Subject: Arc welding robot for our dealers

We make welding equipment and sell it through dealers to small fabrication shops. Many of them now ask for a robot that arrives ready to weld. Please design a six-axis arc welding robot on its own stand, complete with wire feeder, wire spool and torch. We expect to sell 600 a year.

It must carry 6 kg at the tool flange, with the centre of mass up to 100 mm in front of the flange and 50 mm off its axis. The flange should reach at least 1,450 mm from the upright axis. The base should turn at least 150° each way, at 140°/s or more. A taught point must repeat within 0.1 mm at the flange. Welders will teach it by leading the torch by hand. The torch cable must not catch on the work or its clamps.

Dealers deliver with a small crane, so the whole machine, stand and full spool included, may weigh 300 kg at most. Its feet must stand inside a 900 mm square, and the site provides M12 floor anchors. A dealer's mechanic must be able to change any motor on site with hand tools.

It has to fit what we already sell:
- air-cooled 350 A torch with a 36 mm barrel, a 24 mm cable and a Euro central connector
- 15 kg wire spools, 300 mm across, 100 mm wide, 52 mm bore
- our cabinet with six 230 V servo drives, whose cables end in a size 16 B rectangular plug and a round shell 28 plug

The shops are dusty, between 0 and 40 °C, with spatter about. The arm must not drop when the power fails. Safety follows ISO 10218-1.

Regards,
Product manager, welding automation

**Design reasoning**

**What hangs on the shoulder**

The hard case is the arm stretched out level with 6 kg at its end. I split the reach into 155 mm from the upright axis to the shoulder, 650 mm to the elbow, and a forearm that runs 675 mm forward, 185 mm above the elbow. The wrist centre then reaches 155 + 650 + √(675² + 185²) = 1,505 mm, and the flange 135 mm more, 1,640 mm.

For the shoulder I budget 24 kg of lower arm at 0.3 m, 19 kg of elbow at 0.75 m, 9 kg of feeder at 0.47 m, 9 kg of forearm at 1.15 m, 3.5 kg of wrist at 1.4 m and the payload at 1.59 m. Together they ask about 495 N m. A 1 kW motor of 3.2 N m on a 121:1 reducer gives 387 N m and can't hold that. A 2 kW motor gives 6.4 × 121 = 774 N m, or 650 N m after losses, so I need no balancer.

The wire spool weighs 15.7 kg. At the elbow it would add 15.7 × 9.81 × 0.65 = 100 N m and use up most of the margin. I put it on the turret, and only the feeder rides behind the elbow, where it also balances part of the forearm.

**A way through for the torch cable**

A 24 mm cable outside the forearm, bent on six diameters, makes a loop nearly 290 mm across, just where the clamps are. I take it through the middle instead, so J4, the fork and the flange must be hollow.

In J4 the cable has its own acetal tube, 25 mm inside and 28 mm outside. Between this and the 40.8 mm liner lie the four wrist motor leads, 5 and 6 mm thick in a 6.4 mm gap. The flange liner is 36 mm in the bore.

The J5 and J6 motors can't sit on their axes. Shafts from the elbow would fill the hollow, so both motors lie crosswise in the fork and drive by belts along its prongs. Their 2 kg out there costs the shoulder about 20 N m.

**Six joints**

J1 turns on a hollow cycloidal reducer. Its motor stands 95 mm beside the axis and drives through 21 and 74 teeth: 32.54 × 74/21 = 115:1, or 157°/s at 3,000 rpm. Stretched out, the arm has some 67 kg m² about this axis; 490 N m brings it to speed in about 0.4 s, rotors left aside. The harness climbs through a 39 mm tube as two 16 mm bundles, after a loose coil in the base that takes up the twist.

J3 must hold about 140 N m; a 1 kW motor at 81:1 is rated for 215.

J4 must hold the payload at a 240 mm lever with the wrist bent, 14 N m, and about 5 N m of wrist and motors. A 400 W motor at 49:1 gives 50. Play in the last gear pair would show at the torch, so the wheel is split and ten springs of 69 N at 36.6 mm radius press its halves apart with 25 N m. That exceeds the load at rest, so the mesh then stays on its flanks.

J5 needs 6 × 9.81 × 0.24 = 14 N m plus the wrist's 2 or 3. A 200 W motor, a belt and a 50:1 strain wave set give 25.

J6 needs 6 × 9.81 × 0.05 = 2.9 N m and has 9, from 100 W through a belt, a bevel pair and a ring gear. Two springs hold its last mesh with 3.9 N m.

Each joint's motor has a spring-applied brake, which closes when the power fails.

**Castings, sheet and covers**

At 600 a year the six main links are sand castings, machined at their seats. Base and turret are ductile iron, because no joint has to lift them. Lower arm, elbow, forearm and wrist are A356-T6; iron on the same walls would weigh 2.6 times as much. Cast walls mostly get 1.5° of draft, and most machined faces 3 mm of stock.

Six M14 screws hold the lower arm to the J2 output. At 85 kN each, on a 50 mm radius and with friction of 0.15, they carry 3,800 N m against a peak of 1,600. Hardened 28 mm washers keep the pressure on the aluminium near 200 MPa.

The spur gears of J1, J4 and J6 are 16MnCr5, case hardened and ground. Motor covers and spool case are moulded from flame-retardant ABS, 3 mm thick, drafted to leave the mould. The feeder case and connector box are bent DC01 sheet with clinch nuts, since 1.5 and 2 mm hold no useful thread. The stand is a 10 mm S235 plate on welded tube. Motors, reducers, bearings, belts, bevel gears, wire drive and torch are bought.

**Where it stops, and where it stands**

J1 to J3 have hard stops beyond their working range. On J1 a 16 mm pin of 42CrMo4 takes 1,225 N m / 0.128 m = 9.6 kN from a rib, about 24 mm up: some 580 MPa in bending, which the quenched steel holds, as it yields at 750 or more. In a crash at full speed the pin bends and is renewed, since a new pin is easier than a new turret. But the arm brings 67 × 2.74² / 2 = 250 J, and with the motor still pushing, the pin bends by some 50°. Its end is then 20 mm up and the rib's edge 18, so the rib may ride over it. A stronger pin, with its rib, has to be worked out. The J2 and J3 blocks have no buffers, and J4 to J6 rely on the controller. At full speed the arm's cast lugs could break on these blocks, so both joints need buffers that stop the loaded arm. Stretched out, it has some 49 kg m² about J2. At 143°/s the buffer must take up 150 J while the motor still pushes with 1,600 N m and, at the front stop, the arm's weight with 495. Over 10 mm of travel at 110 mm radius that makes 34 kN, over twice what the blocks and their screws are made for, and the motor's rotor adds to it. Buffers, blocks and lugs have to be worked out together, on J3 too.

The stand may not be used loose, as a hard stop of the arm would tip it. Each leg has a foot plate with a tab for an M12 anchor, and I estimate a pull of up to 2 kN on each at the drives' peaks. A crash pulls harder, and belongs in the sum for the buffers.

**Assembly and service**

The J1 reducer goes into the turret from below, the base is screwed to it, and this column is bolted to the stand. Lower arm, elbow and fork follow. The wrist is built on the bench, set between the prongs, and held by bearing carriers pushed in from outside. Then come harness and covers, and last the spool, feeder and torch. A gauge pin across each seam sets that joint's zero.

Motors come out after their cover. For J4 the feeder comes off first, and the elbow's side cover too, which hides a set screw. The brakes sit in the motors, so the arm must be propped before any motor from J2 to J6 comes out. A forgotten prop would drop it on the mechanic, so J2 and J3 need mechanical locks for well over 495 and 140 N m. A lock can be forgotten too, so these two motors' covers must stay shut until it is set. A dead motor can leave the arm in any pose, so a pin that fits one pose won't do. How the lock grips in every pose, and how it frees the cover, has to be worked out.

**Check against the brief**

- Payload 6 kg: met on holding torque at every joint, with link masses still estimates. My torch kit, about 3 kg with its centre further out, asks less of J5.
- Reach: met, 1,640 mm.
- Base turn and speed: met, 165° each way and 157°/s.
- Repeatability of 0.1 mm: to be tested, once J1 has less play. Its spur pair's 0.2 mm makes 0.2 / 74 / 32.54 × 1,640 = 0.14 mm at the stretched flange, and no weight holds J1 to one side. Its wheel must be split like J4's, or the pair set closer. The bevel pair keeps about 2 arc minutes at the flange. That is 0.07 mm at the nozzle, 117 mm off the axis, if the load reverses.
- Leading by hand: a handle on a force sensor beside the flange; feel to be tested. Its thin lead runs outside the forearm and limits J6 to 150° each way; unplugged, J6 has 360°. Its grip carries the enabling switch and emergency stop that ISO 10218-1 asks for there, on two channels each. A dead stop button may not stay on the arm, so the manual has the handle taken off by its four screws before the robot works without it. A bridge plug on the lead then closes the stop circuit; without this plug the robot stays stopped.
- Torch cable: met in layout. From elbow to torch it runs inside. Between feeder and elbow it stands in a free loop above the elbow, 290 mm across. Hung beside the arm, it would reach some 380 mm below the elbow's axis, lower than the loop I kept off the forearm, and would catch. Upright, with the forearm level, it stays 164 mm above that axis. Its top is 522 mm from the axis, and the feeder's rear corner 530 mm, so it swings no wider than the feeder. A Euro socket in line with J4 would leave only 50 mm of cable to take up the twist, and the slack when J5 bends. Both are to be tested on the loop, and so is whether it stays upright in quick moves.
- Mass: met, 259 kg by estimate.
- Feet: met, 796 mm square. The connector box overhangs the stand's rear edge by 120 mm.
- Motor change: missed for J2 and J3, where a forgotten prop drops the arm; met in layout for the other four, to be tried by a mechanic.
- Torch, spool and cabinet plugs: met in size, with a 36 mm clamp, a 25 mm cable tube, a 51.8 mm spool hub, and 16 B and shell 28 sockets. The cabinet's pin layout is still to be asked for. The Euro plug is 51 mm across and can't pass through the arm, so it goes on after the cable is threaded.
- Dust, spatter and temperature: to be tested. Gear rooms are sealed, but ABS will mark where spatter lands. Plain ABS would also burn, so these mouldings are of a flame-retardant grade, UL 94 V-0.
- Power failure: brakes on all six axes; holding to be tested.
- ISO 10218-1: not met until the J1, J2 and J3 stops can hold the loaded arm at full speed; the rest, with the handle's switch and stop, is to be assessed together with the cabinet.

Four changes are not in the model that follows: the buffers of J2 and J3, these joints' locks with their hold on the covers, the stronger J1 stop, and J1's gears with less play. The first three protect people, so they hold up its release, and so does the last, for the 0.1 mm.

design.py (build123d, millimetres) builds the pieces and their assembly, and ends with product, the parts list, where each made piece names the folder of its shop programs. Its other words: bodies: what moves as one, the first standing still; joins: how the copies of a body hold; joints: a tree, each at 0 in the pose drawn; couples: gears, screws, belts and cables; cables: drawn only; order: each copy with the way it comes from, and how far; show: about six seconds of the product at work; stands: false if it is held, hung or bolted down; mounted: what a wall, door or bench holds; yearly: how many are made in a year; spec: the ratings, loads, sizes and flows of such a product; drives: what moves each axis; tools: tool points with their payload. Part 1 of 6:

FILE: design.py
"""Six-axis hollow-wrist arc welding robot on its stand, with wire feeder, spool case and torch."""

import math
from bisect import bisect
from collections import namedtuple
from functools import cache
from itertools import accumulate

from build123d import *


X, Y, Z = Vector(1, 0, 0), Vector(0, 1, 0), Vector(0, 0, 1)

# ---------------------------------------------------------------- axes and pose
STAND_H = 310  # floor to the robot's foot
J2_Y, J2_Z = -155, 495  # shoulder, from the J1 axis and the foot
ARM_L = 650  # J2 to J3
J4_X, J4_Z = -35, 185  # the forearm's axis, from J3
FOREARM_L = 675  # J3 to J5, along J4
FLANGE_Z = -135  # J5 to the tool flange
TURN, LEAN, DIP, AIM = -4, 22.5, 9.3, 10

# Each link's pieces are drawn in the link's frame: x across the robot, -y forward, z up.
BASE = Pos(0, 0, STAND_H)
TURRET = BASE * Rot(0, 0, TURN)
ARM = TURRET * Pos(0, J2_Y, J2_Z) * Rot(-LEAN, 0, 0)
ELBOW = ARM * Pos(0, 0, ARM_L) * Rot(LEAN + DIP, 0, 0)
FOREARM = ELBOW * Pos(J4_X, 0, J4_Z)
WRIST = FOREARM * Pos(0, -FOREARM_L, 0) * Rot(-DIP - AIM, 0, 0)

# ---------------------------------------------------------------- shop standards
DRAFT = math.tan(math.radians(1.5))  # castings and mouldings
STOCK = 3  # on cast faces that are machined
GATE_STUB = 6.5  # on the face that the runner is sawn from
SKIN = 3  # wall of the moulded covers
LEAD_IN = 0.5
TIGHT = 0.01  # interference of a bearing ring in its seat
NIP = 0.15  # gap behind a ring that clamps a bearing, so that its screws squeeze the bearing and not the housing
SHIM = 0.3  # as drawn; 0.1 to 0.5 is chosen at assembly
REAM_ROOM = 0.6  # the drill goes so much deeper than the reamer
PITCH = {2.5: 0.45, 3: 0.5, 4: 0.7, 5: 0.8, 6: 1, 8: 1.25, 10: 1.5, 12: 1.75, 14: 2}
CLEARANCE = {3: 3.4, 4: 4.5, 5: 5.5, 6: 6.6, 8: 9, 10: 11, 12: 13.5, 14: 15.5}
CAP_HEAD = {3: 5.5, 4: 7, 5: 8.5, 6: 10, 8: 13, 10: 16, 12: 18, 14: 21}  # ISO 4762
CLINCH = {3: (4.2, 6.3, 1.5), 4: (5.4, 7.9, 2), 5: (6.4, 8.7, 2)}  # self-clinching nuts: hole, body, height
COUNTERBORE = {3: 6.5, 4: 8, 5: 10, 6: 11, 8: 15, 10: 18, 14: 24}


# ---------------------------------------------------------------- drawing aids
def facing(point, way):
    """The plane through a point that looks the given way."""
    way = Vector(way).normalized()
    return Plane(point, x_dir=Y if abs(way.X) > 0.9 else X - way * way.X, z_dir=way)


def side(x):
    """The side view at x: (y, z)."""
    return Plane.YZ.offset(x)


def front(y):
    """The front view at y: (x, z); it looks forward."""
    return Plane.XZ.offset(-y)


def level(z):
    return Plane.XY.offset(z)


def polar(r, angle):
    return r * math.cos(math.radians(angle)), r * math.sin(math.radians(angle))


def circle_of(centre, way, diameter, count, start=0.0):
    """The points of a bolt circle."""
    plane = facing(centre, way)
    return [plane.from_local_coords(polar(diameter / 2, start + 360 * k / count)) for k in range(count)]


def moved(points, by):
    return [Vector(p) + Vector(by) for p in points]


def wrapped(wheels, inset=0.0):
    """The outline of a cord laid anticlockwise round circles (u, v, r); it passes inside those with a negative r."""
    wheels = [(Vector(u, v), r - inset) for u, v, r in wheels]
    if len(wheels) == 1:
        return Wire.make_circle(wheels[0][1], Plane(wheels[0][0]))
    normals = []
    for (a, ra), (b, rb) in zip(wheels, wheels[1:] + wheels[:1]):
        normals.append(math.degrees(math.atan2((b - a).Y, (b - a).X) - math.acos((ra - rb) / (b - a).length)))
    edges = []
    for k, (c, r) in enumerate(wheels):
        sweep = (normals[k] - normals[k - 1]) % 360 - (360 if r < 0 else 0)
        arc = [c + Vector(polar(r, normals[k - 1] + sweep * f)) for f in (0, 0.5, 1)]
        c2, r2 = wheels[(k + 1) % len(wheels)]
        edges += [Edge.make_three_point_arc(*arc), Edge.make_line(arc[2], c2 + Vector(polar(r2, normals[k])))]
    return Wire(edges)


def corners(*points):
    """The circles that round the corners (u, v, r) of an anticlockwise polygon."""
    wheels = []
    for k, (u, v, r) in enumerate(points):
        p = Vector(u, v)
        a, b = ((Vector(q[:2]) - p).normalized() for q in (points[k - 1], points[(k + 1) % len(points)]))
        c = p + (a + b).normalized() * (r / math.sin(math.radians(a.get_angle(b)) / 2))
        wheels.append((c.X, c.Y, r if b.cross(a).Z > 0 else -r))
    return wheels


def oblong(u0, u1, v0, v1, r):
    return corners((u0, v0, r), (u1, v0, r), (u1, v1, r), (u0, v1, r))


def prism(wheels, plane, *heights, inset=0.0, draft=DRAFT):
    """An outline drawn from the plane to one height or two, leaning in by the draft on either side of the plane."""
    heights = sorted({*heights, 0} if len(heights) == 1 or draft and heights[0] * heights[1] < 0 else heights)
    if not draft:
        return Solid.extrude(Face(plane.offset(heights[0]) * wrapped(wheels, inset)), plane.z_dir * (heights[1] - heights[0]))
    return Solid.make_loft([plane.offset(h) * wrapped(wheels, inset + abs(h) * draft) for h in heights], ruled=True)


def plate(wheels, plane, *heights, inset=0.0):
    return prism(wheels, plane, *heights, inset=inset, draft=0)


def section_of(profile):
    """A face from points (u, v), or (u, v, radius) where the corner is rounded."""
    with BuildSketch() as sketch:
        Polygon(*[p[:2] for p in profile], align=None)
        for u, v, r in (p for p in profile if len(p) == 3):
            fillet(sketch.vertices().sort_by_distance((u, v, 0))[0], r)
    return sketch.sketch.face()


def turned(profile, plane=Plane.XY):
    """A profile (radius, height) revolved about the plane's normal."""
    return plane.location * Solid.revolve(Plane.XZ * section_of(profile), 360, Axis.Z)


def rod(d, plane, z0, z1):
    return Solid.make_cylinder(d / 2, abs(z1 - z0), plane.offset(min(z0, z1)))


def block(x0, x1, y0, y1, z0, z1):
    return Solid.make_box(x1 - x0, y1 - y0, z1 - z0, Plane((x0, y0, z0)))


def lying_in(shape, plane):
    """The edges that lie in a plane."""
    return [e for e in shape.edges() if all(abs(plane.to_local_coords(e @ t).Z) < 1e-4 for t in (0, 0.3, 0.7))]


def eased(solid, plane, radius):
    """The solid with its edges in that plane rounded."""
    return solid.fillet(radius, lying_in(solid, plane))


def blended(form, room, plane=Plane.XY):
    """A moulding's skin, or the room in it above the plane, with the corners that would notch its wall rounded by half the wall or more."""
    solid, sides, creases = form.solid(), {}, []
    for face in solid.faces():
        for edge in face.edges():
            sides.setdefault(edge, []).append(face.normal_at(edge @ 0.5))
    for edge, (a, *others) in sides.items():
        if others and a.get_angle(others[0]) > 20 and plane.to_local_coords(edge @ 0.5).Z > 0:
            creases += [edge] * (solid.is_inside(edge @ 0.5 + (a - others[0]).normalized() * 0.2) != room)
    return solid.fillet(2 if room else SKIN / 2, creases) if creases else solid


def flowing_section(x, y0, y1, z, n, slope):
    """A full, rounded outline across X, y0 to y1 wide and z to each side of the parting, from which it leans in."""
    y, half, edges = (y0 + y1) / 2, (y1 - y0) / 2, []
    for high in (z, -z):
        turns = [k * math.pi / 400 for k in range(401)]
        rise = [abs(math.sin(t)) ** (2 / n) if 0 < k < 400 else 0 for k, t in enumerate(turns)]
        fine = [Vector(x, y + (half - slope * z * r) * math.copysign(abs(math.cos(t)) ** (2 / n), math.cos(t)), high * r) for t, r in zip(turns, rise)]
        run = [0, *accumulate((b - a).length for a, b in zip(fine, fine[1:]))]
        spots = [(bisect(run, s := run[-1] * k / 12) - 1, s) for k in range(1, 12)]
        points = [fine[0], *(fine[i] + (fine[i + 1] - fine[i]) * ((s - run[i]) / (run[i + 1] - run[i])) for i, s in spots), fine[-1]]
        ways = [Vector(0, -slope * z, way * high).normalized() * (run[-1] / 12) for way in (1, -1)]
        edges.append(Edge.make_spline(points, ways, parameters=list(range(13)), scale=False))
    return Wire(edges)


def flowing(rows, plane, wall=0.0, count=18):
    """A smooth body through rows (x, y0, y1, z, fullness), or the room inside its wall."""
    steps = [b[0] - a[0] for a, b in zip(rows, rows[1:])]
    rates = [[(v - u) / h for u, v in zip(a, b)] for a, b, h in zip(rows, rows[1:], steps)]
    slopes = [rates[0], *([2 * p * q / (p + q) if p * q > 0 else 0 for p, q in zip(a, b)] for a, b in zip(rates, rates[1:])), rates[-1]]
    sections = []
    for i in range(count):
        x = rows[0][0] + sum(steps) * (i / (count - 1)) ** 1.5
        k = min(bisect([r[0] for r in rows], x) - 1, len(steps) - 1)
        t, h = (x - rows[k][0]) / steps[k], steps[k]
        r = [(1 + 2 * t) * (1 - t) ** 2 * a + t * (1 - t) ** 2 * h * p + t * t * (3 - 2 * t) * b + t * t * (t - 1) * h * q
             for a, b, p, q in zip(rows[k], rows[k + 1], slopes[k], slopes[k + 1])]
        lean = [wall * math.hypot(1, p + (q - p) * t) for p, q in zip(slopes[k], slopes[k + 1])]
        sections.append(plane * flowing_section(x, r[1] + lean[1], r[2] - lean[2], r[3] - lean[3], r[4], 1.5 * DRAFT))
    return Solid.make_loft(sections)


def cut(*solids):
    add(list(solids), mode=Mode.SUBTRACT)


def keep(solid):
    add(solid, mode=Mode.INTERSECT)


# Machined features. A plane is the feature's floor and looks toward the tool.
Flat = namedtuple("Flat", "name plane wheels height opening", defaults=(0,))  # a faced seat, round an opening
Pocket = namedtuple("Pocket", "name plane wheels height")
Bore = namedtuple("Bore", "name plane d height core fit island", defaults=(0, False, 0))  # core: as cast; fit: H7, with a lead-in
Holes = namedtuple("Holes", "name points way d depth kind pitch counterbore sunk point", defaults=("drill", 0, 0, 0, 0))  # point: the angle of a conical floor


def bore(name, mouth, way, d, depth, core=0, fit=False, island=0):
    return Bore(name, facing(Vector(mouth) - Vector(way).normalized() * depth, way), d, depth, core, fit, island)


def clear(name, points, way, size, depth, sunk=0):
    """Clearance holes for screws of that size, counterbored so deep."""
    return Holes(name, moved(points, (0, 0, 0)), Vector(way).normalized(), CLEARANCE[size], depth, "drill", 0, COUNTERBORE[size] if sunk else 0, sunk)


def drilled(name, points, way, d, depth, kind="drill", point=0):
    return Holes(name, moved(points, (0, 0, 0)), Vector(way).normalized(), d, depth, kind, point=point)


def tapped(name, points, way, size, depth, through=False, pitch=0):
    return Holes(name, moved(points, (0, 0, 0)), Vector(way).normalized(), size, depth, "tap through" if through else "tap", pitch or PITCH[size])


def clinched(name, points, way, size, t):
    """Holes for self-clinching nuts, from the side of the sheet that the screws come from."""
    return drilled(name, points, way, CLINCH[size][0], t)


def core_hole(holes):
    """Diameter and depth of the drill under a thread."""
    return round((holes.d - holes.pitch) * 10 + 0.01) / 10, holes.depth + 2 * holes.pitch


def plug_port(name, point, way, depth):
    """Spot face, M8 x 1 thread and passage for a grease plug."""
    return [Bore(name + " spot face", facing(point, way), 14, 12), tapped(name, [point], way, 8, 10, through=depth < 15, pitch=1), bore(name + " passage", point, way, 6.8, depth)]


GAUGE_D, GAUGE_DEPTH = 6, 8  # a joint stands at its zero when a gauge pin lies in the notches or holes on both sides of its seam


def zero_notch(centre, way, out, r, d=GAUGE_D, depth=GAUGE_DEPTH):
    """In the rim of the face that looks that way, r from the joint's axis."""
    return Pocket("zero notch", Plane(Vector(centre) - way * depth, x_dir=out, z_dir=way), [(r, 0, d / 2), (r + d + 2, 0, d / 2)], depth + 1)


def zero_hole(point, way, depth=GAUGE_DEPTH, d=GAUGE_D):
    return drilled("zero pin", [point], way, d, depth, "ream")


def tools_of(feature):
    """What a feature takes away."""
    f = feature
    if isinstance(f, (Flat, Pocket)):
        return [plate(f.wheels, f.plane, f.height)]
    if isinstance(f, Bore):
        r, inner = f.d / 2, f.island / 2
        mouth = [(r, f.height - LEAD_IN), (r + LEAD_IN, f.height)] if f.fit else [(r, f.height)]
        return [turned([(inner, 0), (r, 0), *mouth, (inner, f.height)], f.plane)]
    profile = [(f.d / 2, 0), (f.d / 2, -f.depth), (0, -f.depth), (0, 0)]
    if f.kind in ("tap", "ream"):
        d, depth = core_hole(f) if f.pitch else (f.d - 0.25, f.depth + REAM_ROOM)
        profile[2:3] = [(d / 2, -f.depth), (d / 2, -depth), (0, -depth)]
    if f.point:
        profile[2] = (0, -f.depth - f.d / 2 / math.tan(math.radians(f.point / 2)))
    if f.sunk:
        profile[:1] = [(f.counterbore / 2, 0), (f.counterbore / 2, -f.sunk), (f.d / 2, -f.sunk)]
    hole = turned(profile)
    return [facing(p, f.way).location * hole for p in f.points]


def machine(features):
    """Cuts the faces and bores one by one, then all holes."""
    for feature in features:
        if not isinstance(feature, Holes):
            cut(*tools_of(feature))
    holes = [tool for feature in features if isinstance(feature, Holes) for tool in tools_of(feature)]
    if holes:
        cut(*holes)


def threads_of(features):
    return [{"male": False, "d": f.d, "pitch": f.pitch, "from": tuple(p), "to": tuple(p - f.way * f.depth)}
            for f in features if isinstance(f, Holes) and f.kind.startswith("tap") for p in f.points]


def thread(male, d, pitch, z0, z1):
    return {"male": male, "d": d, "pitch": pitch, "from": (0, 0, z0), "to": (0, 0, z1)}


def chamfered(profile, *spots, size=LEAD_IN):
    """A turned profile with the corners of those numbers chamfered."""
    out = []
    for k, p in enumerate(profile):
        ways = [(Vector(q[:2]) - Vector(p[:2])).normalized() * size for q in (profile[k - 1], profile[(k + 1) % len(profile)])]
        out += [(round(p[0] + w.X, 4), round(p[1] + w.Y, 4)) for w in ways] if k in spots else [p]
    return out


def leg(a, b, out, up, t, r, *bends):
    """Sheet of thickness t that runs on from the edge a-b of a panel's lower face: (angle toward up, flat length) for each bend."""
    a, b, heading, up = Vector(a), Vector(b), Vector(out).normalized(), Vector(up).normalized()
    hinge, p, lower, upper = Axis((0, 0, 0), heading.cross(up)), a, [], []
    for angle, length in bends:
        reach = r + t if angle > 0 else -r
        centre, ups = p + up * reach, [up.rotate(hinge, angle * f) for f in (0, 0.5, 1)]
        heading, up = heading.rotate(hinge, angle), ups[2]
        for edges, radius in ((lower, reach), (upper, reach - t)):
            arc = [centre - u * radius for u in ups]
            edges += [Edge.make_three_point_arc(*arc), Edge.make_line(arc[2], arc[2] + heading * length)]
        p = centre - up * reach + heading * length
    ends = [Edge.make_line(lower[0] @ 0, upper[0] @ 0), Edge.make_line(lower[-1] @ 1, upper[-1] @ 1)]
    return Solid.extrude(Face(Wire(lower + upper + ends)), b - a)


Gear = namedtuple("Gear", "module teeth shift", defaults=(0,))
BACKLASH = 0.05  # of the module, on each wheel


def tip_radius(gear):
    return gear.module * (gear.teeth / 2 + 1 + gear.shift)


def centres(a, b):
    return a.module * (a.teeth + b.teeth) / 2


def flank(module, teeth, shift=0.0, backlash=BACKLASH):
    """Radius and half angle of a 20 degree involute tooth, from root to tip."""
    r, alpha = module * teeth / 2, math.radians(20)
    base, root, tip = r * math.cos(alpha), r + module * (shift - 1.25), r + module * (shift + 1)
    half = (math.pi / 2 + 2 * shift * math.tan(alpha) - backlash) / teeth + math.tan(alpha) - alpha
    radii = [max(base, root) + (tip - max(base, root)) * f for f in (0, 0.12, 0.35, 0.65, 1)]
    points = [(q, math.degrees(half - math.tan(math.acos(base / q)) + math.acos(base / q))) for q in radii]
    return [(root, points[0][1])] * (root < base) + points


def tooth_gaps(gear, z0, z1):
    """The ring that a hob takes out of a blank; a tooth stands on +x."""
    side_of, step, edges = flank(*gear), 360 / gear.teeth, []
    for k in range(gear.teeth):
        rise, fall = ([Vector(*polar(r, k * step + s * a), z0) for r, a in side_of] for s in (-1, 1))
        if len(side_of) > 5:
            edges += [Edge.make_line(*rise[:2]), Edge.make_line(*fall[:2])]
        crest = [Vector(*polar(side_of[-1][0] + 0.2, k * step + s * side_of[-1][1]), z0) for s in (-1, 1)]
        edges += [Edge.make_spline(rise[-5:]), Edge.make_spline(fall[-5:]), Edge.make_line(rise[-1], crest[0]), Edge.make_line(*crest), Edge.make_line(crest[1], fall[-1]),
                  Edge.make_three_point_arc(fall[0], Vector(*polar(side_of[0][0], (k + 0.5) * step), z0), rise[0].rotate(Axis.Z, step))]
    return Solid.extrude(Face(Wire.make_circle(tip_radius(gear) + 2, level(z0)), [Wire(edges)]), Z * (z1 - z0))


# The last wheels of J4 and J6 are split. Springs in windows of both halves turn a thin scissor wheel against the main one,
# so that the two bear on opposite flanks of the pinion and the mesh has no play. Each spring presses with 69 N.
Scissor = namedtuple("Scissor", "gear bore back split radius angles")
SPRING_D, SPRING_WIRE, SPRING_COILS, SPRING_FREE, SPRING_FITTED = 5, 1, 6, 12.6, 10
WINDOW_W, WINDOW_R, WINDOW_SPARE = 6.6, 1.2, 0.2  # out of mesh the scissor wheel turns on by the spare, until the windows are in line


def half_play(gear):
    """The angle that a wheel turns from the middle of its mesh's backlash to a flank."""
    return math.degrees(2 * BACKLASH / gear.teeth)


def spring_windows(scissor, main):
    """The half windows in the main wheel, or in the scissor wheel."""
    way = Z * math.copysign(1, scissor.back - scissor.split) * (1 if main else -1)
    lead = 0 if main else 2 * half_play(scissor.gear)
    shift, depth = WINDOW_SPARE / 2 * way.Z * (1 if main else -1), SPRING_D / 2 + 0.1
    half = (SPRING_FITTED + WINDOW_SPARE) / 2
    outline = oblong(scissor.radius - WINDOW_W / 2, scissor.radius + WINDOW_W / 2, shift - half, shift + half, WINDOW_R)
    return [Pocket("spring window", Plane(Z * scissor.split - way * depth, x_dir=X.rotate(Axis.Z, angle - lead), z_dir=way), outline, depth) for angle in scissor.angles]


def scissor_faces(scissor):
    return sorted((scissor.back, scissor.split))


def scissor_blank(scissor):
    (z0, z1), r, tip = scissor_faces(scissor), scissor.bore / 2, tip_radius(scissor.gear)
    return chamfered([(r, z0), (tip, z0), (tip, z1), (r, z1)], 0, 3, size=0.3)


def scissor_wheel(scissor):
    with BuildPart() as wheel:
        add(turned(scissor_blank(scissor)))
        cut(tooth_gaps(scissor.gear, *scissor_faces(scissor)))
        machine(spring_windows(scissor, False))
    return wheel.part


def spring_seats(frame, scissor):
    return [frame * Rot(0, 0, angle) * facing((scissor.radius, -SPRING_FITTED / 2, scissor.split), Y).location for angle in scissor.angles]


def make_scissor_spring():
    with BuildPart() as spring:
        with BuildSketch():
            Circle(SPRING_D / 2)
            Circle(SPRING_D / 2 - SPRING_WIRE, mode=Mode.SUBTRACT)
        extrude(amount=SPRING_FITTED)
    return spring.part


KEYS = {8: (2, 1.0), 9: (3, 1.4), 10: (3, 1.4), 14: (5, 2.3), 16: (5, 2.3), 19: (6, 2.8), 22: (6, 2.8), 60: (10, 3.3)}  # DIN 6885 by shaft: width, depth in the hub


def keyway(shaft, z0, z1):
    width, depth = KEYS[shaft]
    return block(0, shaft / 2 + depth, -width / 2 - 0.01, width / 2 + 0.01, z0, z1)


def key_seat(shaft, z0, z1):
    """The pocket for a parallel key, on the +x side of a shaft along z."""
    width, depth = KEYS[shaft]
    height = min(width, 8)
    return Pocket("key seat", side(shaft / 2 + depth - 0.2 - height), [(0, z0 + width / 2, width / 2), (0, z1 - width / 2, width / 2)], height)


# ---------------------------------------------------------------- standard parts
def hexagon(across, z0, z1):
    return Solid.extrude(Face(Wire.make_polygon([(*polar(across / math.sqrt(3), 60 * k), z0) for k in range(6)])), Z * (z1 - z0))


@cache
def make_cap_screw(size, length):
    """ISO 4762."""
    head, r, tip = CAP_HEAD[size] / 2, size / 2, min(0.12 * size, 0.6)
    with BuildPart() as screw:
        add(turned([(0, -length), (r - tip, -length), (r, tip - length), (r, 0), (head, 0), (head, 0.9 * size), (head - 0.09 * size, size), (0, size)]))
        cut(hexagon({3: 2.5, 4: 3, 5: 4, 6: 5, 8: 6, 10: 8, 12: 10, 14: 12}[size], 0.45 * size, size))
    return screw.part


@cache
def make_hex_bolt(size, length):
    """ISO 4017."""
    across, height, r = 1.5 * size, 0.625 * size, size / 2
    with BuildPart() as bolt:
        add(hexagon(across, 0, height))
        keep(turned(chamfered([(0, 0), (0.58 * across, 0), (0.58 * across, height), (0, height)], 1, 2, size=0.07 * across)))
        add(turned(chamfered([(0, -length), (r, -length), (r, 0), (0, 0)], 1, size=0.6)))
    return bolt.part


@cache
def make_set_screw(size, length):
    """ISO 4026."""
    with BuildPart() as screw:
        add(turned(chamfered([(0, -length), (size / 2, -length), (size / 2, 0), (0, 0)], 1, size=0.12 * size)))
        cut(hexagon(size / 2, -0.4 * length, 0))
    return screw.part


@cache
def make_ring(inside, outside, width):
    """A washer, spacer or sleeve."""
    with BuildPart() as ring:
        add(turned([(inside / 2, 0), (outside / 2, 0), (outside / 2, width), (inside / 2, width)]))
    return ring.part


@cache
def make_nut(size, across, height):
    with BuildPart() as nut:
        add(hexagon(across, 0, height))
        keep(turned(chamfered([(size / 2, 0), (0.58 * across, 0), (0.58 * across, height), (size / 2, height)], 1, 2, size=0.08 * across)))
    return nut.part


@cache
def make_dowel(d, length):
    with BuildPart() as pin:
        add(turned(chamfered([(0, 0), (d / 2, 0), (d / 2, length), (0, length)], 1, 2, size=0.1 * d)))
    return pin.part


@cache
def make_spring_pin(d, length):
    """ISO 8752, as it sits in its hole; it runs down -z."""
    r, wall, taper = d / 2, 0.2 * d, 0.15 * (d + 1)
    with BuildPart() as pin:
        add(turned([(r - wall, -length), (r - wall / 2, -length), (r, taper - length), (r, -taper), (r - wall / 2, 0), (r - wall, 0)]))
        cut(block(-0.06 * d, 0.06 * d, -d, 0, -length, 0))
    return pin.part


@cache
def make_key(shaft, z0, z1):
    """DIN 6885 A, where it lies in its shaft."""
    seat = key_seat(shaft, z0, z1)
    with BuildPart() as key:
        add(plate(seat.wheels, seat.plane, seat.height))
    return key.part


@cache
def make_grease_plug():
    """DIN 908 M8 x 1."""
    with BuildPart() as plug:
        add(turned(chamfered([(0, -8), (4, -8), (4, 0), (6, 0), (6, 3), (0, 3)], 1, 4)))
        cut(hexagon(4, -2, 3))
    return plug.part


@cache
def make_o_ring(inside, cord):
    with BuildPart() as ring:
        Torus((inside + cord) / 2, cord / 2)
    return ring.part


@cache
def make_shaft_seal(shaft, outside, width):
    """DIN 3760; the lip looks toward +z."""
    r, q = shaft / 2, outside / 2
    with BuildPart() as seal:
        add(turned(chamfered([(r + 1, 0), (q, 0), (q, width), (q - 1.5, width), (q - 1.5, 1.5), (r + 2.2, 1.5), (r + 2.2, width - 1), (r + 0.6, width - 1),
                              (r, width - 2), (r, width - 2.6)], 1, 2, size=0.4)))
    return seal.part


@cache
def make_bearing_ring(inside, outside, width, inner, crossed=False):
    """One ring of a sealed ball bearing or of a crossed roller bearing; the balls or rollers are drawn as a ridge on the inner ring."""
    pitch, c = (inside + outside) / 4, width / 2
    split_at, h = (pitch, 0.25 * width) if crossed else (inside / 2 + 0.16 * (outside - inside), 0.1 * (outside - inside))
    r, gap = (inside / 2, 0) if inner else (outside / 2, 0.05)
    track = [(split_at + gap, 0), (split_at + gap, c - h), (split_at + gap + h, c), (split_at + gap, c + h), (split_at + gap, width)]
    with BuildPart() as ring:
        add(turned(chamfered([(r, 0), *track, (r, width)], 0, 6, size=0.3)))
    return ring.part


@cache
def make_clinch_nut(size):
    hole, body, height = CLINCH[size]
    with BuildPart() as nut:
        add(turned([(size / 2, -0.9), (hole / 2, -0.9), (hole / 2, 0), (body / 2, 0), (body / 2, height), (size / 2, height)]))
    return nut.part


Gland = namedtuple("Gland", "size cable across height thread")
HARNESS_GLAND, LINER_GLAND, LEAD_GLAND = Gland(40, 28, 53, 46, 15), Gland(16, 8, 19, 23, 8), Gland(12, 5, 15, 20, 8)
ARM_GLAND = HARNESS_GLAND._replace(cable=22)  # beyond the turret the harness is without the leads of J1 and J2


@cache
def make_gland(gland):
    """A metric cable gland, closed on its cable; its thread points to -z."""
    size, cable, across, h, tail = gland
    with BuildPart() as body:
        add(rod(size, Plane.XY, -tail, h / 2))
        add([hexagon(across, 0, 0.24 * h), hexagon(across, 0.36 * h, 0.75 * h)])
        add(turned([(0, 0.75 * h), (0.48 * across, 0.75 * h), (0.48 * across, h, 0.12 * across), (0, h)]))
        cut(rod(cable, Plane.XY, -tail, h))
    return body.part


Clip = namedtuple("Clip", "lead width screw reach wall")
LEAD_CLIP, LINER_CLIP, HARNESS_CLIP = Clip(5, 8, 4, 9, 1), Clip(8, 15, 6, 12.5, 2), Clip(ARM_GLAND.cable, 15, 6, 19.5, 2)


def clip_eye(clip):
    return Vector(clip.reach, 0, clip.lead / 2 + clip.wall)


@cache
def make_cable_clip(clip):
    """A P-clip, closed by a screw at the origin; the lead runs along y."""
    eye, half = facing(clip_eye(clip), Y), clip.width / 2
    with BuildPart() as band:
        add(plate(oblong(-1.25 * clip.screw, clip.reach + 1, -half, half, 0.5), Plane.XY, clip.wall))
        add(rod(clip.lead + 2 * clip.wall - 0.2, eye, -half, half))
        cut(rod(clip.lead, eye, -half, half), rod(clip.screw + 0.4, Plane.XY, 0, clip.wall))
    return band.part


TERMINAL_END = Vector(21.8, 0, 3.4)


@cache
def make_ring_terminal():
    """For M5 and 4 mm2; the wire comes from +x."""
    with BuildPart() as terminal:
        add(plate([(0, 0, 4.75), (9, 0, 2.5)], Plane.XY, 1))
        add(rod(6.7, facing(TERMINAL_END, X), -13.5, 0))
        cut(rod(5.3, Plane.XY, 0, 1))
    return terminal.part


@cache
def make_circlip(shaft):
    """DIN 471, 1 thick, as it sits in its groove."""
    r = shaft / 2
    with BuildPart() as ring:
        with BuildSketch():
            with Locations((0, 0.35)):
                Circle(r + 1.25)
            with Locations((-2.7, -r - 0.5), (2.7, -r - 0.5)):
                RectangleRounded(3, 4, 0.5)
            Circle(r - 0.2, mode=Mode.SUBTRACT)
            with Locations((0, -r - 1)):
                Rectangle(2.4, 6, mode=Mode.SUBTRACT)
        extrude(amount=1)
    return ring.part


def make_snap_ring(groove, width, thick):
    """A plain ring without lugs, as it sits in its groove."""
    with BuildPart() as ring:
        add(make_ring(groove, groove + 2 * width, thick))
        cut(block(-2, 2, -groove, 0, 0, thick))
    return ring.part


def barb(r, z, way):
    """The ring barb of a plastic sleeve in a bore of radius r: it catches at z, and its ramp runs on that way."""
    return [(r - 0.05, z), (r + 0.45, z), (r + 0.45, z + 0.6 * way), (r - 0.3, z + 4.6 * way)]


# ---------------------------------------------------------------- servo motors
# The mounting face is z = 0 and the shaft points to +z. Flanges, pilots and bolt circles are those of the 130, 80, 60 and 40 frames.
Servo = namedtuple("Servo", "flange thick length pilot pcd screw shaft reach")
SERVO_2000 = Servo(130, 12, 222, 110, 145, 8, 22, 55)
SERVO_1000 = Servo(80, 8, 165, 70, 90, 6, 19, 35)
SERVO_400 = Servo(60, 7, 135, 50, 70, 5, 14, 30)
SERVO_200 = Servo(60, 7, 118, 50, 70, 5, 14, 30)
SERVO_100 = Servo(40, 5, 108, 30, 46, 4, 8, 25)
STATOR, BRAKE = 0.58, 0.8  # where these end, as parts of a motor's length
POWER_PLUG, ENCODER_PLUG = 0.14, 0.1  # as parts of a motor's flange; neither fits the other's socket


def servo_holes(servo, centre, way):
    return circle_of(centre, way, servo.pcd, 4, 45)


def servo_body(servo, z0, z1):
    """The square body, fluted at the corners for the screws."""
    half = servo.flange / 2
    body = plate(oblong(-half, half, -half, half, 0.08 * servo.flange), Plane.XY, z0, z1)
    reach = CAP_HEAD[servo.screw] / 2 + 1
    flutes = [[(*polar(servo.pcd / 2, a), reach), (*polar(servo.pcd, a), 0.3 * servo.pcd)] for a in (45, 135, 225, 315)]
    return body.cut(*[plate(flute, Plane.XY, z0, z1) for flute in flutes])


def servo_sockets(servo):
    """Power and brake on +y, encoder on -y."""
    return [Vector(0, s * 0.385 * servo.flange, -BRAKE * servo.length) for s in (1, -1)]


@cache
def make_servo_stator(servo):
    half, end = servo.flange / 2, -STATOR * servo.length
    with BuildPart() as stator:
        add(servo_body(servo, end, -servo.thick))
        add(plate(oblong(-half, half, -half, half, 0.08 * servo.flange), Plane.XY, -servo.thick))
        add(turned(chamfered([(0, 0), (servo.pilot / 2, 0), (servo.pilot / 2, 3), (0, 3)], 2)))
        cut(rod(0.55 * servo.flange + 1, Plane.XY, end + 9, -servo.thick - 7), rod(servo.shaft + 0.06, Plane.XY, end, 3))
        machine([clear("flange holes", servo_holes(servo, (0, 0, 0), Z), Z, servo.screw, servo.thick)])
    return stator.part


@cache
def make_servo_rotor(servo):
    with BuildPart() as rotor:
        add(make_dowel(servo.shaft, 0.9 * servo.length + servo.reach).moved(Pos(0, 0, -0.9 * servo.length)))
        add(rod(0.55 * servo.flange, Plane.XY, 10 - STATOR * servo.length, -servo.thick - 8))
        add(make_key(servo.shaft, 8, servo.reach - 2))
    return rotor.part


@cache
def make_servo_brake(servo):
    with BuildPart() as brake:
        add(servo_body(servo, -BRAKE * servo.length, -STATOR * servo.length))
        cut(rod(servo.shaft + 0.06, Plane.XY, -servo.length, 0), *[rod(size * servo.flange, facing(p, Z), 0, 6) for p, size in zip(servo_sockets(servo), (POWER_PLUG, ENCODER_PLUG))])
    return brake.part


@cache
def make_servo_encoder(servo):
    r, top = 0.27 * servo.flange, -BRAKE * servo.length
    with BuildPart() as encoder:
        add(turned([(0, -servo.length), (r, -servo.length, 2), (r, top), (0, top)]))
        cut(rod(servo.shaft + 0.06, Plane.XY, -0.9 * servo.length - 1, top))
    return encoder.part


@cache
def make_motor_plug(flange, size):
    """A keyed right-angle plug: it goes 6 into its socket, and the lead leaves toward +x."""
    r = (size / 2 + 0.03) * flange
    with BuildPart() as plug:
        add(rod(size * flange, Plane.XY, 0, 6))
        add(turned([(0, -0.27 * flange), (r, -0.27 * flange, 0.03 * flange), (r, 0), (0, 0)]))
        add(rod((size + 0.01) * flange, facing((0, 0, -0.16 * flange), X), 0, 0.16 * flange))
    return plug.part


# ---------------------------------------------------------------- stand
STAND_HALF, STAND_FRONT, STAND_BACK, STAND_T = 400, -610, 190, 10
TUBE, TUBE_WALL, TUBE_R = 60, 3, 6
# A plate closes each leg. Its tab points under the stand and takes one of the site's M12 floor anchors, which the drives' peaks pull with 2 kN at most
SHOE_T, ANCHOR, ANCHOR_D = 6, (48, 48), 14
SHOE = [(-24, 24, TUBE_R), (-24, -24, TUBE_R), (24, -24, TUBE_R), (*ANCHOR, 18)]
LEG_L = STAND_H - STAND_T - SHOE_T
LEG_X = STAND_HALF - 2 - TUBE / 2
LEG_YS = (STAND_FRONT + 2 + TUBE / 2, STAND_BACK - 2 - TUBE / 2)
LEGS = [(x, y) for x in (-LEG_X, LEG_X) for y in LEG_YS]
RAIL_H, RAIL_Z, RAIL_L = 40, -168, 2 * LEG_X - TUBE
BEAM_X, BEAM_L = 75, 720  # under the robot's foot
FOOT_BOLTS = [Vector(171, s * 131).rotate(Axis.Z, a) for a in (0, 90, 180, 270) for s in (-1, 1)]


def make_stand_top():
    with BuildPart() as top:
        add(plate(oblong(-STAND_HALF, STAND_HALF, STAND_FRONT, STAND_BACK, 3), Plane.XY, -STAND_T))
        machine([clear("foot bolts", FOOT_BOLTS, Z, 12, STAND_T)])
    return top.part


def box_tube(width, height, length):
    with BuildPart() as tube:
        with BuildSketch():
            RectangleRounded(width, height, TUBE_R)
            RectangleRounded(width - 2 * TUBE_WALL, height - 2 * TUBE_WALL, TUBE_R - TUBE_WALL, mode=Mode.SUBTRACT)
        extrude(amount=length / 2, both=True)
    return tube.part


def make_stand_leg():
    return box_tube(TUBE, TUBE, LEG_L)


def make_stand_foot():
    with BuildPart() as shoe:
        add(plate(SHOE, Plane.XY, SHOE_T))
        machine([drilled("floor anchor", [(*ANCHOR, SHOE_T)], Z, ANCHOR_D, SHOE_T)])
    return shoe.part


def make_stand_rail():
    return box_tube(RAIL_H, TUBE - 10, RAIL_L)


def make_stand_beam():
    return box_tube(TUBE, TUBE, BEAM_L)


# ---------------------------------------------------------------- base
FOOT_T, WASHER_SEAT, BASE_TOP, BASE_R, BASE_BACK = 20, 18, 211, 148, 196
DECK_UNDER, DECK_TOP = 143, 165
J1_CARRIER_D, J1_SEAT = 140, 161
J1_ZERO = (-Y, 149.5, 10, 10)  # the notches in base and turret: side, radius, width, depth
# The J1 stop pin stands free for 18 under the turret's rib. It holds the drive's peak, and in a crash at full speed it bends (510 N m) by some 26 degrees and is renewed
J1_STOP, STOP_PIN_D, STOP_PIN_SEAT, STOP_PIN_PRESS = Vector(0, 128, 196), 16, 30, 0.06
BUFFER_BORE, BUFFER_D, BUFFER_Z = 14, 20, (13, 31)  # its sleeve
STOP_PIN = chamfered([(0, -STOP_PIN_SEAT), ((STOP_PIN_D + STOP_PIN_PRESS) / 2, -STOP_PIN_SEAT), ((STOP_PIN_D + STOP_PIN_PRESS) / 2, BUFFER_Z[0]), (BUFFER_BORE / 2 + 0.1, BUFFER_Z[0]),
                      (BUFFER_BORE / 2 + 0.1, BUFFER_Z[1]), (0, BUFFER_Z[1])], 1, 4, size=1)
FOOT = corners(*[(*tuple(Vector(u, v).rotate(Axis.Z, a))[:2], r) for a in (0, 90, 180, 270)
                 for u, v, r in ((195, -143, 8), (195, -104, 20), (164, 0, 190), (195, 104, 20), (195, 143, 8))])
J1_CARRIER_BOLTS = circle_of((0, 0, DECK_UNDER), -Z, 112, 8, 22.5)
BOX_BOLTS = [Vector(x, BASE_BACK, z) for x in (-76, 76) for z in (46, 154)]
BOX_WINDOW = oblong(-58, 58, 42, 128, 14)
BASE_EARTH = Vector(0, BASE_BACK, 154)
BASE_CUTS = [
    Flat("foot", facing((0, 0, 0), -Z), oblong(-205, 205, -205, 205, 5), GATE_STUB),
    Bore("seat of the carrier screws", facing((0, 0, DECK_UNDER), -Z), 136, STOCK + 2, core=56),
    clear("carrier screws", J1_CARRIER_BOLTS, -Z, 10, DECK_TOP - DECK_UNDER + STOCK),
    clear("foot bolts", FOOT_BOLTS, -Z, 12, FOOT_T + 2),
    Flat("rim", level(BASE_TOP), [(0, 0, BASE_R + 3)], STOCK + 1, opening=228),
    Bore("deck", level(DECK_TOP), 170, STOCK + 1, core=56),
    bore("carrier seat", (0, 0, DECK_TOP), Z, J1_CARRIER_D, DECK_TOP - J1_SEAT, core=56, fit=True),
    *[Bore("washer seat", facing(p + Z * WASHER_SEAT, Z), 26, 4) for p in FOOT_BOLTS],
    Bore("stop pin face", facing(J1_STOP, Z), 22, STOCK + 1),
    drilled("stop pin", [J1_STOP], Z, STOP_PIN_D, STOP_PIN_SEAT, "ream"),
    zero_notch(Z * BASE_TOP, Z, *J1_ZERO),
    Flat("box seat", facing((0, BASE_BACK, 92), Y), oblong(-100, 100, -96, 96, 5), 7),
    tapped("box and earth screws", [*BOX_BOLTS, BASE_EARTH], Y, 5, 11),
]


@cache
def base_skin():
    with BuildPart() as base:
        add(prism(FOOT, level(-STOCK), FOOT_T + STOCK))
        add(turned([(0, 10), (166, 10), (165.5, FOOT_T + 0.5), (160, FOOT_T + 1.5, 4), (BASE_R + 1, 165), (BASE_R - 0.5, BASE_TOP + STOCK), (0, BASE_TOP + STOCK)]))
        add(prism(oblong(-98, 98, 90, BASE_BACK + 5.5, 8), level(-STOCK), 183, draft=0.02))
        with BuildPart(mode=Mode.SUBTRACT):  # the well that the reducer turns in
            add(turned([(0, DECK_TOP + STOCK), (80, DECK_TOP + STOCK), (88, 157), (138, 157, 8), (140, 220), (0, 220)]))
            cut(prism(oblong(-19, 19, J1_STOP.Y - 14, 156, 12), level(J1_STOP.Z + 2), -46, draft=-DRAFT))
    return base.part


@cache
def base_room():
    """The hollow under the deck, the cable hole and the window to the connector box."""
    with BuildPart() as room:
        add(turned([(0, -30), (146, -30), (149, -STOCK), (148, FOOT_T), (151, 34), (141, 148, 10), (80, 148), (72, DECK_UNDER - STOCK), (31, DECK_UNDER - STOCK), (28, 195), (0, 195)]))
        add(plate(oblong(-84, 84, 80, BASE_BACK - 14, 10), level(0), 14, 146))
        add(plate(oblong(-84, 84, 80, BASE_BACK - 14, 10), level(0), 140, 170) - rod(2 * BASE_R + 2, Plane.XY, 130, 180))
        add(plate(BOX_WINDOW, front(0), -170, -BASE_BACK - 12))
    return room.part


def make_base():
    with BuildPart() as base:
        add(base_skin())
        cut(base_room())
        machine(BASE_CUTS)
    return base.part


def make_j1_stop_pin():
    with BuildPart() as pin:
        add(turned(STOP_PIN))
    return pin.part


# ---------------------------------------------------------------- connector box
BOX_HALF, BOX_LOW, BOX_HIGH, BOX_END = 95, 22, 178, 308
BOX_T, BOX_R, BOX_LIP = 2, 2, 14
TAPE_W, TAPE_T, BOX_MOUTH = 8, 3, BOX_END - 2  # foam tape seals the plate, squeezed by a third
BOX_GLAND = Vector(0, BASE_BACK, 76)  # it grips the harness, so that J1 can't twist the sockets' wires
PLATE_BOLTS = [Vector(x, BOX_END, z) for x in (-70, 70) for z in (BOX_LOW + 10.5, BOX_HIGH - 10.5)]
BOX_NUTS = [clinched("plate screws", moved(PLATE_BOLTS, Y * (BOX_MOUTH - BOX_END)), Y, 4, BOX_T)]
# No plug fits another's socket: the signals have MIL-C-5015 shell 28, the feeder shell 20, and the motors a rectangular housing of size 16 B
SocketShell = namedtuple("SocketShell", "d flange holes")
SIGNAL_SHELL, FEEDER_SHELL = SocketShell(42, 52, 40), SocketShell(32, 38, 29.4)
SIGNAL_SOCKET, POWER_SOCKET = Vector(-61, BOX_END + BOX_T, 68), Vector(28, BOX_END + BOX_T, 66)
SOCKET_BOLTS = circle_of(SIGNAL_SOCKET, Y, SIGNAL_SHELL.holes * math.sqrt(2), 4, 45)
POWER_FLANGE, POWER_WINDOW, POWER_HOLES, POWER_FLANGE_T, SOCKET_BACK = (117, 45), (86, 35), (103, 32), 4, 16
POWER_BOLTS = [POWER_SOCKET + Vector(u * POWER_HOLES[0] / 2, 0, v * POWER_HOLES[1] / 2) for u in (-1, 1) for v in (-1, 1)]
POWER_NUTS = [clinched("power socket screws", POWER_BOLTS, Y, 4, BOX_T)]
BOARD_L, BOARD_W, BOARD_T, BOARD_GAP = 90, 44, 1.6, 8
BOARD = Plane((-40, BOX_END - BOARD_GAP, 132), x_dir=X, z_dir=-Y).location
BOARD_HOLES = [Vector(u * (BOARD_L / 2 - 4), v * (BOARD_W / 2 - 4)) for u in (-1, 1) for v in (-1, 1)]
BOARD_INLET, BOARD_OUTLET = Vector(36, 0), Vector(0, -12)
BOARD_POSTS = [(BOARD * Pos(p - Z * (BOARD_GAP + BOX_T))).position for p in BOARD_HOLES]
STANDOFF_HOLES = drilled("standoffs", BOARD_POSTS, Y, 4.2, BOX_T, "ream")
BATTERY = Vector(50, BOX_END, 132)
BATTERY_BOLTS = moved([(-32, 0, 0), (32, 0, 0)], BATTERY)
PLATE_NUTS = [clinched("socket screws", SOCKET_BOLTS, Y, 3, BOX_T), clinched("battery screws", BATTERY_BOLTS, -Y, 3, BOX_T)]
PLATE_EARTH = Vector(0, BOX_END + BOX_T, 100)
EARTH_HOLE = drilled("earth stud", [PLATE_EARTH], Y, 5, BOX_T, "ream")


def make_connector_box():
    """Back, top and bottom; the two sides are welded on all round."""
    bend = BOX_T + BOX_R
    x, low, high, deep = BOX_HALF - BOX_T, BOX_LOW + bend, BOX_HIGH - bend, BOX_MOUTH - BASE_BACK - 2 * bend
    with BuildPart() as box:
        add(block(-x, x, BASE_BACK, BASE_BACK + BOX_T, low, high))
        for z, out in ((low, -Z), (high, Z)):
            add(leg((-x, BASE_BACK, z), (x, BASE_BACK, z), out, Y, BOX_T, BOX_R, (90, deep), (90, BOX_LIP)))
        machine([clear("box and earth screws", moved([*BOX_BOLTS, BASE_EARTH], Y * BOX_T), Y, 5, BOX_T), drilled("gland", [BOX_GLAND], -Y, HARNESS_GLAND.size + 0.5, BOX_T), *BOX_NUTS])
    return box.part


def make_box_side():
    with BuildPart() as sheet:
        add(plate(oblong(BASE_BACK, BOX_MOUTH, BOX_LOW, BOX_HIGH, BOX_T + BOX_R), side(0), BOX_T))
    return sheet.part


def make_sealing_tape():
    with BuildPart() as tape:
        add(plate(oblong(-BOX_HALF, BOX_HALF, BOX_LOW, BOX_HIGH, 4), front(BOX_END), TAPE_T))
        cut(plate(oblong(TAPE_W - BOX_HALF, BOX_HALF - TAPE_W, BOX_LOW + TAPE_W, BOX_HIGH - TAPE_W, 1), front(BOX_END), TAPE_T))
    return tape.part


def centred(size, r):
    return oblong(-size[0] / 2, size[0] / 2, -size[1] / 2, size[1] / 2, r)


def make_connector_plate():
    with BuildPart() as panel:
        add(plate(oblong(-BOX_HALF, BOX_HALF, BOX_LOW, BOX_HIGH, 4), front(BOX_END), -BOX_T))
        cut(plate(centred(POWER_WINDOW, 2), facing(POWER_SOCKET, Y), -BOX_T))
        machine([drilled("signal socket", [SIGNAL_SOCKET], Y, SIGNAL_SHELL.d + 0.5, BOX_T), clear("plate screws", moved(PLATE_BOLTS, Y * BOX_T), Y, 4, BOX_T), STANDOFF_HOLES, EARTH_HOLE,
                 *PLATE_NUTS, *POWER_NUTS])
    return panel.part


def make_panel_socket(shell):
    r = shell.d / 2
    with BuildPart() as socket:
        add(plate(centred((shell.flange, shell.flange), 4), Plane.XY, 3))
        add(turned(chamfered([(0, -SOCKET_BACK), (r, -SOCKET_BACK), (r, 22), (r - 3, 22), (r - 3, 6), (0, 6)], 1, 2)))
        add(block(r - 5, r - 2.5, -1.5, 1.5, 6, 21))  # key
        machine([clear("screws", circle_of((0, 0, 3), Z, shell.holes * math.sqrt(2), 4, 45), Z, 3, 3)])
    return socket.part


def make_power_socket():
    """A bulkhead housing with its module frame and the two studs for the plug's lever."""
    with BuildPart() as socket:
        add(plate(centred(POWER_FLANGE, 4), Plane.XY, POWER_FLANGE_T))
        add([plate(centred((93, 43), 5), Plane.XY, 28), plate(centred(POWER_WINDOW, 3), Plane.XY, -SOCKET_BACK, inset=0.5), rod(6, facing(Z * 18, Y), -27, 27)])
        cut(plate(centred(POWER_WINDOW, 2), Plane.XY, 10, 28))
        add(block(38, POWER_WINDOW[0] / 2 + 1, 6, 12, 10, 27))  # coding pin
        machine([clear("screws", [(p.X - POWER_SOCKET.X, p.Z - POWER_SOCKET.Z, POWER_FLANGE_T) for p in POWER_BOLTS], Z, 4, POWER_FLANGE_T)])
    return socket.part


def make_battery_board():
    with BuildPart() as board:
        Box(BOARD_L, BOARD_W, BOARD_T, align=(Align.CENTER, Align.CENTER, Align.MIN))
        with Locations(*BOARD_HOLES):
            Hole(1.6)
    return board.part


def make_battery_pack():
    with BuildPart() as pack:
        add(plate(oblong(-37, 37, -8, 8, 4), Plane.XY, 2))
        add(eased(plate(oblong(-27, 27, -23, 23, 3), Plane.XY, 17), level(17), 2))
        machine([clear("screws", [(-32, 0, 2), (32, 0, 2)], Z, 3, 2)])
    return pack.part


# ---------------------------------------------------------------- J1: hollow cycloidal reducer and spur stage
J1_CASE_D, J1_FLANGE_D, J1_FLANGE_T, J1_CASE_TOP = 182, 222, 20, 237
TURRET_UNDER = 214
J1_CASE_BOLTS = circle_of((0, 0, TURRET_UNDER), -Z, 204, 8, 22.5)
J1_INPUT_D, J1_INPUT_TOP = 96, 243
J1_GEAR_BOLTS = circle_of((0, 0, J1_INPUT_TOP), Z, 82, 6)
J1_CARRIER_TAPS = [tapped("carrier screws", moved(J1_CARRIER_BOLTS, Z * (J1_SEAT - DECK_UNDER)), -Z, 10, 22)]
J1_INPUT_TAPS = [tapped("gear screws", J1_GEAR_BOLTS, Z, 5, 9, through=True)]
J1_GEAR, J1_PINION, J1_CYCLOID = Gear(2, 74), Gear(2, 21), 32.54
J1_GEAR_LOW, J1_GEAR_HIGH = 241, 261
J1_MOTOR_AT = Vector(0, centres(J1_GEAR, J1_PINION), 300)
TUBE_D, TUBE_BORE, TUBE_SEAT, TUBE_TOP = 45, 39, 268, 280
TUBE_PRESS = 46.08  # ground, in the turret's 46 H7
J1_GEAR_BLANK = chamfered([(26, J1_INPUT_TOP), (J1_INPUT_D / 2, J1_INPUT_TOP), (J1_INPUT_D / 2, J1_GEAR_LOW), (tip_radius(J1_GEAR), J1_GEAR_LOW),
                           (tip_radius(J1_GEAR), J1_GEAR_HIGH), (31, J1_GEAR_HIGH), (31, J1_GEAR_HIGH - 8), (26, J1_GEAR_HIGH - 8)], 2, 5)
J1_GEAR_HOLES = [clear("gear screws", moved(J1_GEAR_BOLTS, Z * (J1_GEAR_HIGH - J1_INPUT_TOP)), Z, 5, J1_GEAR_HIGH - J1_INPUT_TOP, sunk=6)]
J1_PINION_Z = (J1_MOTOR_AT.Z - J1_GEAR_HIGH - 1, J1_MOTOR_AT.Z - J1_GEAR_LOW + 1)  # its teeth, along the motor's shaft
J1_PINION_BLANK = chamfered([(11, 6), (17.5, 6), (17.5, J1_PINION_Z[0]), (tip_radius(J1_PINION), J1_PINION_Z[0]),
                             (tip_radius(J1_PINION), J1_PINION_Z[1]), (11, J1_PINION_Z[1])], 0, 1, 5)
J1_PINION_HOLES = [tapped("set screw", [(-17.5, 0, 18)], -X, 6, 8, through=True)]

CABLE_TUBE = chamfered([(TUBE_BORE / 2, 135), (TUBE_D / 2, 135), (TUBE_D / 2, TUBE_SEAT - 4), (27, TUBE_SEAT - 4), (27, TUBE_SEAT), (TUBE_PRESS / 2, TUBE_SEAT),
                        (TUBE_PRESS / 2, TUBE_TOP), (TUBE_BORE / 2, TUBE_TOP)], 0, 1, 6, 7, size=1)


def make_j1_reducer_case():
    r, flange = J1_CASE_D / 2, TURRET_UNDER - J1_FLANGE_T
    with BuildPart() as case:
        add(turned(chamfered([(70.05, 168), (r, 168), (r, flange), (J1_FLANGE_D / 2, flange), (J1_FLANGE_D / 2, TURRET_UNDER), (r, TURRET_UNDER),
                              (r, 222), (r - 1.6, 222), (r - 1.6, 224.8), (r, 224.8), (r, J1_CASE_TOP), (70.05, J1_CASE_TOP),
                              (70.05, 222), (76.05, 216), (76.05, 188), (70.05, 182)], 1, 10, size=1)))
        machine([clear("case screws", moved(J1_CASE_BOLTS, -Z * J1_FLANGE_T), -Z, 8, J1_FLANGE_T)])
    return case.part


def make_j1_reducer_carrier():
    r = J1_CARRIER_D / 2
    with BuildPart() as carrier:
        add(turned(chamfered([(32.05, J1_SEAT), (r, J1_SEAT), (r, 182.1), (76, 188.1), (76, 215.9), (r, 221.9), (r, 233.5), (32.05, 233.5),
                              (32.05, 225.1), (35.05, 225.1), (35.05, 214.9), (32.05, 214.9)], 1)))
        machine(J1_CARRIER_TAPS)
    return carrier.part


def make_j1_reducer_input():
    with BuildPart() as sleeve:
        add(turned(chamfered([(26, 175), (32, 175), (32, 215), (35, 215), (35, 225), (32, 225), (32, 234), (J1_INPUT_D / 2, 234), (J1_INPUT_D / 2, J1_INPUT_TOP),
                              (26, J1_INPUT_TOP)], 8)))
        machine(J1_INPUT_TAPS)
    return sleeve.part


def make_j1_centre_gear():
    with BuildPart() as gear:
        add(turned(J1_GEAR_BLANK))
        cut(tooth_gaps(J1_GEAR, J1_GEAR_LOW, J1_GEAR_HIGH))
        machine(J1_GEAR_HOLES)
    return gear.part


def make_j1_pinion():
    with BuildPart() as pinion:
        add(turned(J1_PINION_BLANK))
        cut(tooth_gaps(J1_PINION, *J1_PINION_Z), keyway(SERVO_2000.shaft, 6, J1_PINION_Z[1]))
        machine(J1_PINION_HOLES)
    return pinion.part


def make_cable_tube():
    with BuildPart() as tube:
        add(turned(CABLE_TUBE))
    return tube.part


# ---------------------------------------------------------------- turret
J2 = Vector(0, J2_Y, J2_Z)
DRUM_R, DRUM_SEAM, DRUM_END = 107, -100, 110
IRON_WALL = 7
NECK = [(250, -144, 146, 143, 2.02), (272, -148, 170, 128, 2.7), (296, -153, 186, 112, 4.2), (325, -154, 190, 103, 4.8), (360, -151, 192, 100, 4.8),
        (400, -151, 192, 99, 5), (480, -190, 192, 99, 6), (540, -190, 192, 98, 6)]  # z, front, back, half width, fullness
UPRIGHT = Plane((0, 0, 0), x_dir=Z, z_dir=-X)
HOOD_SLOPE = 40
HOOD_SEAT = facing((0, 190, 350), Z.rotate(Axis.X, -HOOD_SLOPE))
HOOD_BOLTS = [HOOD_SEAT.from_local_coords(p) for p in ((-91, -105), (91, -105), (-91, -272), (91, -272))]
TURRET_GLAND = Vector(-104, 0, 345)
GLAND_PLATE_BOLTS = circle_of(TURRET_GLAND, -X, 80, 4, 45)
SPOOL_PAD = Vector(104, 120, 335)
SPOOL_PAD_BOLTS = [SPOOL_PAD + Vector(0, y, z) for y in (-22, 22) for z in (-14, 14)]
J2_MOTOR_AT = J2 + X * 10
CAP_ANGLES = (0, 90, 180)
J2_CAP_BOLTS = [J2 + Vector(DRUM_END, *polar(97.5, a)) for a in CAP_ANGLES]


def radial(angle):
    """Across a joint that lies along x; angles run from +y toward +z."""
    return Vector(0, *polar(1, angle))


# Each gear room has two ports, so that air and old grease leave by one while the other is pumped: J1 front and rear, J2 top and bottom
J2_INLET = (J2 + X * -40 + radial(232) * 104, radial(232), 16)
TURRET_PLUGS = [(Vector(0, -152, 261), -Y, 76), (Vector(0, 158, 264), Y, 40), (J2 + Vector(-64, 0, 103), Z, 16), J2_INLET]
J2_ZERO = (radial(250), 104)

# A reducer on a joint's axis: its flange lies on the housing at x = seam, and its output looks toward -x.
Cycloid = namedtuple("Cycloid", "seam pilot inset flange thick pcd screw count clock output face bolt bolt_r dowel ratio")
J2_UNIT = Cycloid(DRUM_SEAM, 160, 20, 190, 24, 175, 8, 12, 20, 132, -156, 14, 50, 10, 121)
J3_UNIT = Cycloid(-104, 113, 14, 133, 20, 123, 5, 12, 12, 94, -153, 10, 33, 8, 81)

# A stop block lies on a pad at that radius and reaches over the seam. At the drive's peak its nearer screw takes 25 kN on J2, 12 kN on J3.
Stop = namedtuple("Stop", "radius angles x0 x1 width thick screw holes depth sunk")
SLEEVE_D, SLEEVE_L = 14, 14  # on J2 a heavy spring pin round each screw takes that shear, half in the block and half in the pad
J2_STOP = Stop(110, (49, 210), -113, -57, 26, 10, 8, (-90, -68), 22, SLEEVE_L / 2 + 0.2)
J3_STOP = Stop(80, (-53, 149), -118, -74, 26, 8, 8, (-97, -81), 14, 0)


def stop_bolts(stop, centre, angle):
    return [Vector(centre) + radial(angle) * stop.radius + X * x for x in stop.holes]


def stop_pad(stop, centre, angle, seam):
    plane = facing(Vector(centre) + radial(angle) * (stop.radius + 2), radial(angle))
    return prism(oblong(seam - 2, stop.x1, -stop.width / 2, stop.width / 2, 3), plane, -10, draft=-0.15)


def stop_flats(stop, centre, seam):
    """They are milled from the seam's side."""
    r, half = stop.radius, stop.width / 2 + 5
    return [Pocket("stop pad", Plane(Vector(centre) + X * (stop.x1 + 0.5), x_dir=radial(angle), z_dir=-X), oblong(r, r + 12, -half, half, 5.5), stop.x1 + 3.5 - seam) for angle in stop.angles]


def stop_taps(stop, centre):
    rows = [(stop_bolts(stop, centre, angle), radial(angle)) for angle in stop.angles]
    return ([drilled("stop sleeves", points, way, SLEEVE_D, stop.sunk, point=118) for points, way in rows if stop.sunk] +
            [tapped("stop screws", moved(points, -way * stop.sunk), way, stop.screw, stop.depth - stop.sunk) for points, way in rows])


def stop_bosses(stop, centre):
    """They carry the rear screws inside the grease room."""
    return [rod(2.5 * stop.screw, facing(stop_bolts(stop, centre, angle)[1], radial(angle)), -stop.depth - 9, 0) for angle in stop.angles]


def flange_bolts(unit, centre):
    return circle_of(Vector(centre) + X * unit.seam, -X, unit.pcd, unit.count, unit.clock)


def output_bolts(unit, centre, x):
    """Two rows of three, along the lower arm."""
    return [Vector(centre) + Vector(x, *polar(unit.bolt_r, a + b)) for a in (0, 180) for b in (-35, 0, 35)]


def output_dowel(unit, centre):
    """It clocks the arm on the output, and stands its own diameter deep in each."""
    return Vector(centre) + Vector(unit.face, 0, -unit.bolt_r)


TURRET_CUTS = [
    Flat("underside", facing((0, 0, TURRET_UNDER), -Z), [(0, 0, 160)], GATE_STUB, opening=170),
    bore("J1 case seat", (0, 0, TURRET_UNDER), -Z, J1_CASE_D, J1_CASE_TOP + 1 - TURRET_UNDER, core=168, fit=True),
    Bore("tube collar", facing(Z * TUBE_SEAT, -Z), 56, 3),
    bore("tube seat", Z * TUBE_SEAT, -Z, 46, TUBE_TOP + 2 - TUBE_SEAT, fit=True),
    tapped("J1 case screws", J1_CASE_BOLTS, -Z, 8, 18),
    zero_notch(Z * TURRET_UNDER, -Z, *J1_ZERO),
    Flat("J1 motor seat", facing(J1_MOTOR_AT, Z), oblong(-75, 75, -75, 75, 32), 9, opening=92),
    bore("J1 motor pilot", J1_MOTOR_AT, Z, SERVO_2000.pilot, 5, core=92, fit=True),
    bore("pinion room", J1_MOTOR_AT - Z * 20, Z, 52, 43),
    tapped("J1 motor screws", servo_holes(SERVO_2000, J1_MOTOR_AT, Z), Z, 8, 16),
    Flat("J2 flange seat", facing(J2 + X * DRUM_SEAM, -X), [(0, 0, 114)], STOCK + 1, opening=150),
    bore("J2 reducer seat", J2 + X * DRUM_SEAM, -X, J2_UNIT.pilot, 30, core=150, fit=True),
    tapped("J2 flange screws", flange_bolts(J2_UNIT, J2), -X, 8, 19),
    zero_notch(J2 + X * DRUM_SEAM, -X, *J2_ZERO),
    Bore("gland pad", facing(TURRET_GLAND, -X), 99, 12, core=60),
    tapped("gland plate screws", GLAND_PLATE_BOLTS, -X, 4, 9),
    Flat("cap seat", facing(J2 + X * DRUM_END, X), [(0, 0, 128)], STOCK + 1, opening=176),
    Bore("J2 motor seat", facing(J2_MOTOR_AT, X), 178, STOCK + 2, core=96),
    bore("J2 motor pilot", J2_MOTOR_AT, X, SERVO_2000.pilot, 5, core=96, fit=True),
    tapped("J2 motor screws", servo_holes(SERVO_2000, J2_MOTOR_AT, X), X, 8, 16),
    tapped("cap screws", J2_CAP_BOLTS, X, 4, 10),
    Flat("spool pad", facing(SPOOL_PAD, X), oblong(-40, 40, -32, 32, 10.5), STOCK + 4),
    tapped("spool bracket screws", SPOOL_PAD_BOLTS, X, 8, 13),
    Flat("hood seat", HOOD_SEAT, oblong(-104, 104, -305, 12, 5), STOCK + 1),
    tapped("hood screws", HOOD_BOLTS, HOOD_SEAT.z_dir, 4, 9),
    *stop_flats(J2_STOP, J2, DRUM_SEAM),
    *stop_taps(J2_STOP, J2),
    *[cut_ for point, way, depth in TURRET_PLUGS for cut_ in plug_port("grease plug", point, way, depth)],
]
CAP_BULGE = (*polar(78, -82), 42)  # room for the motor's leads
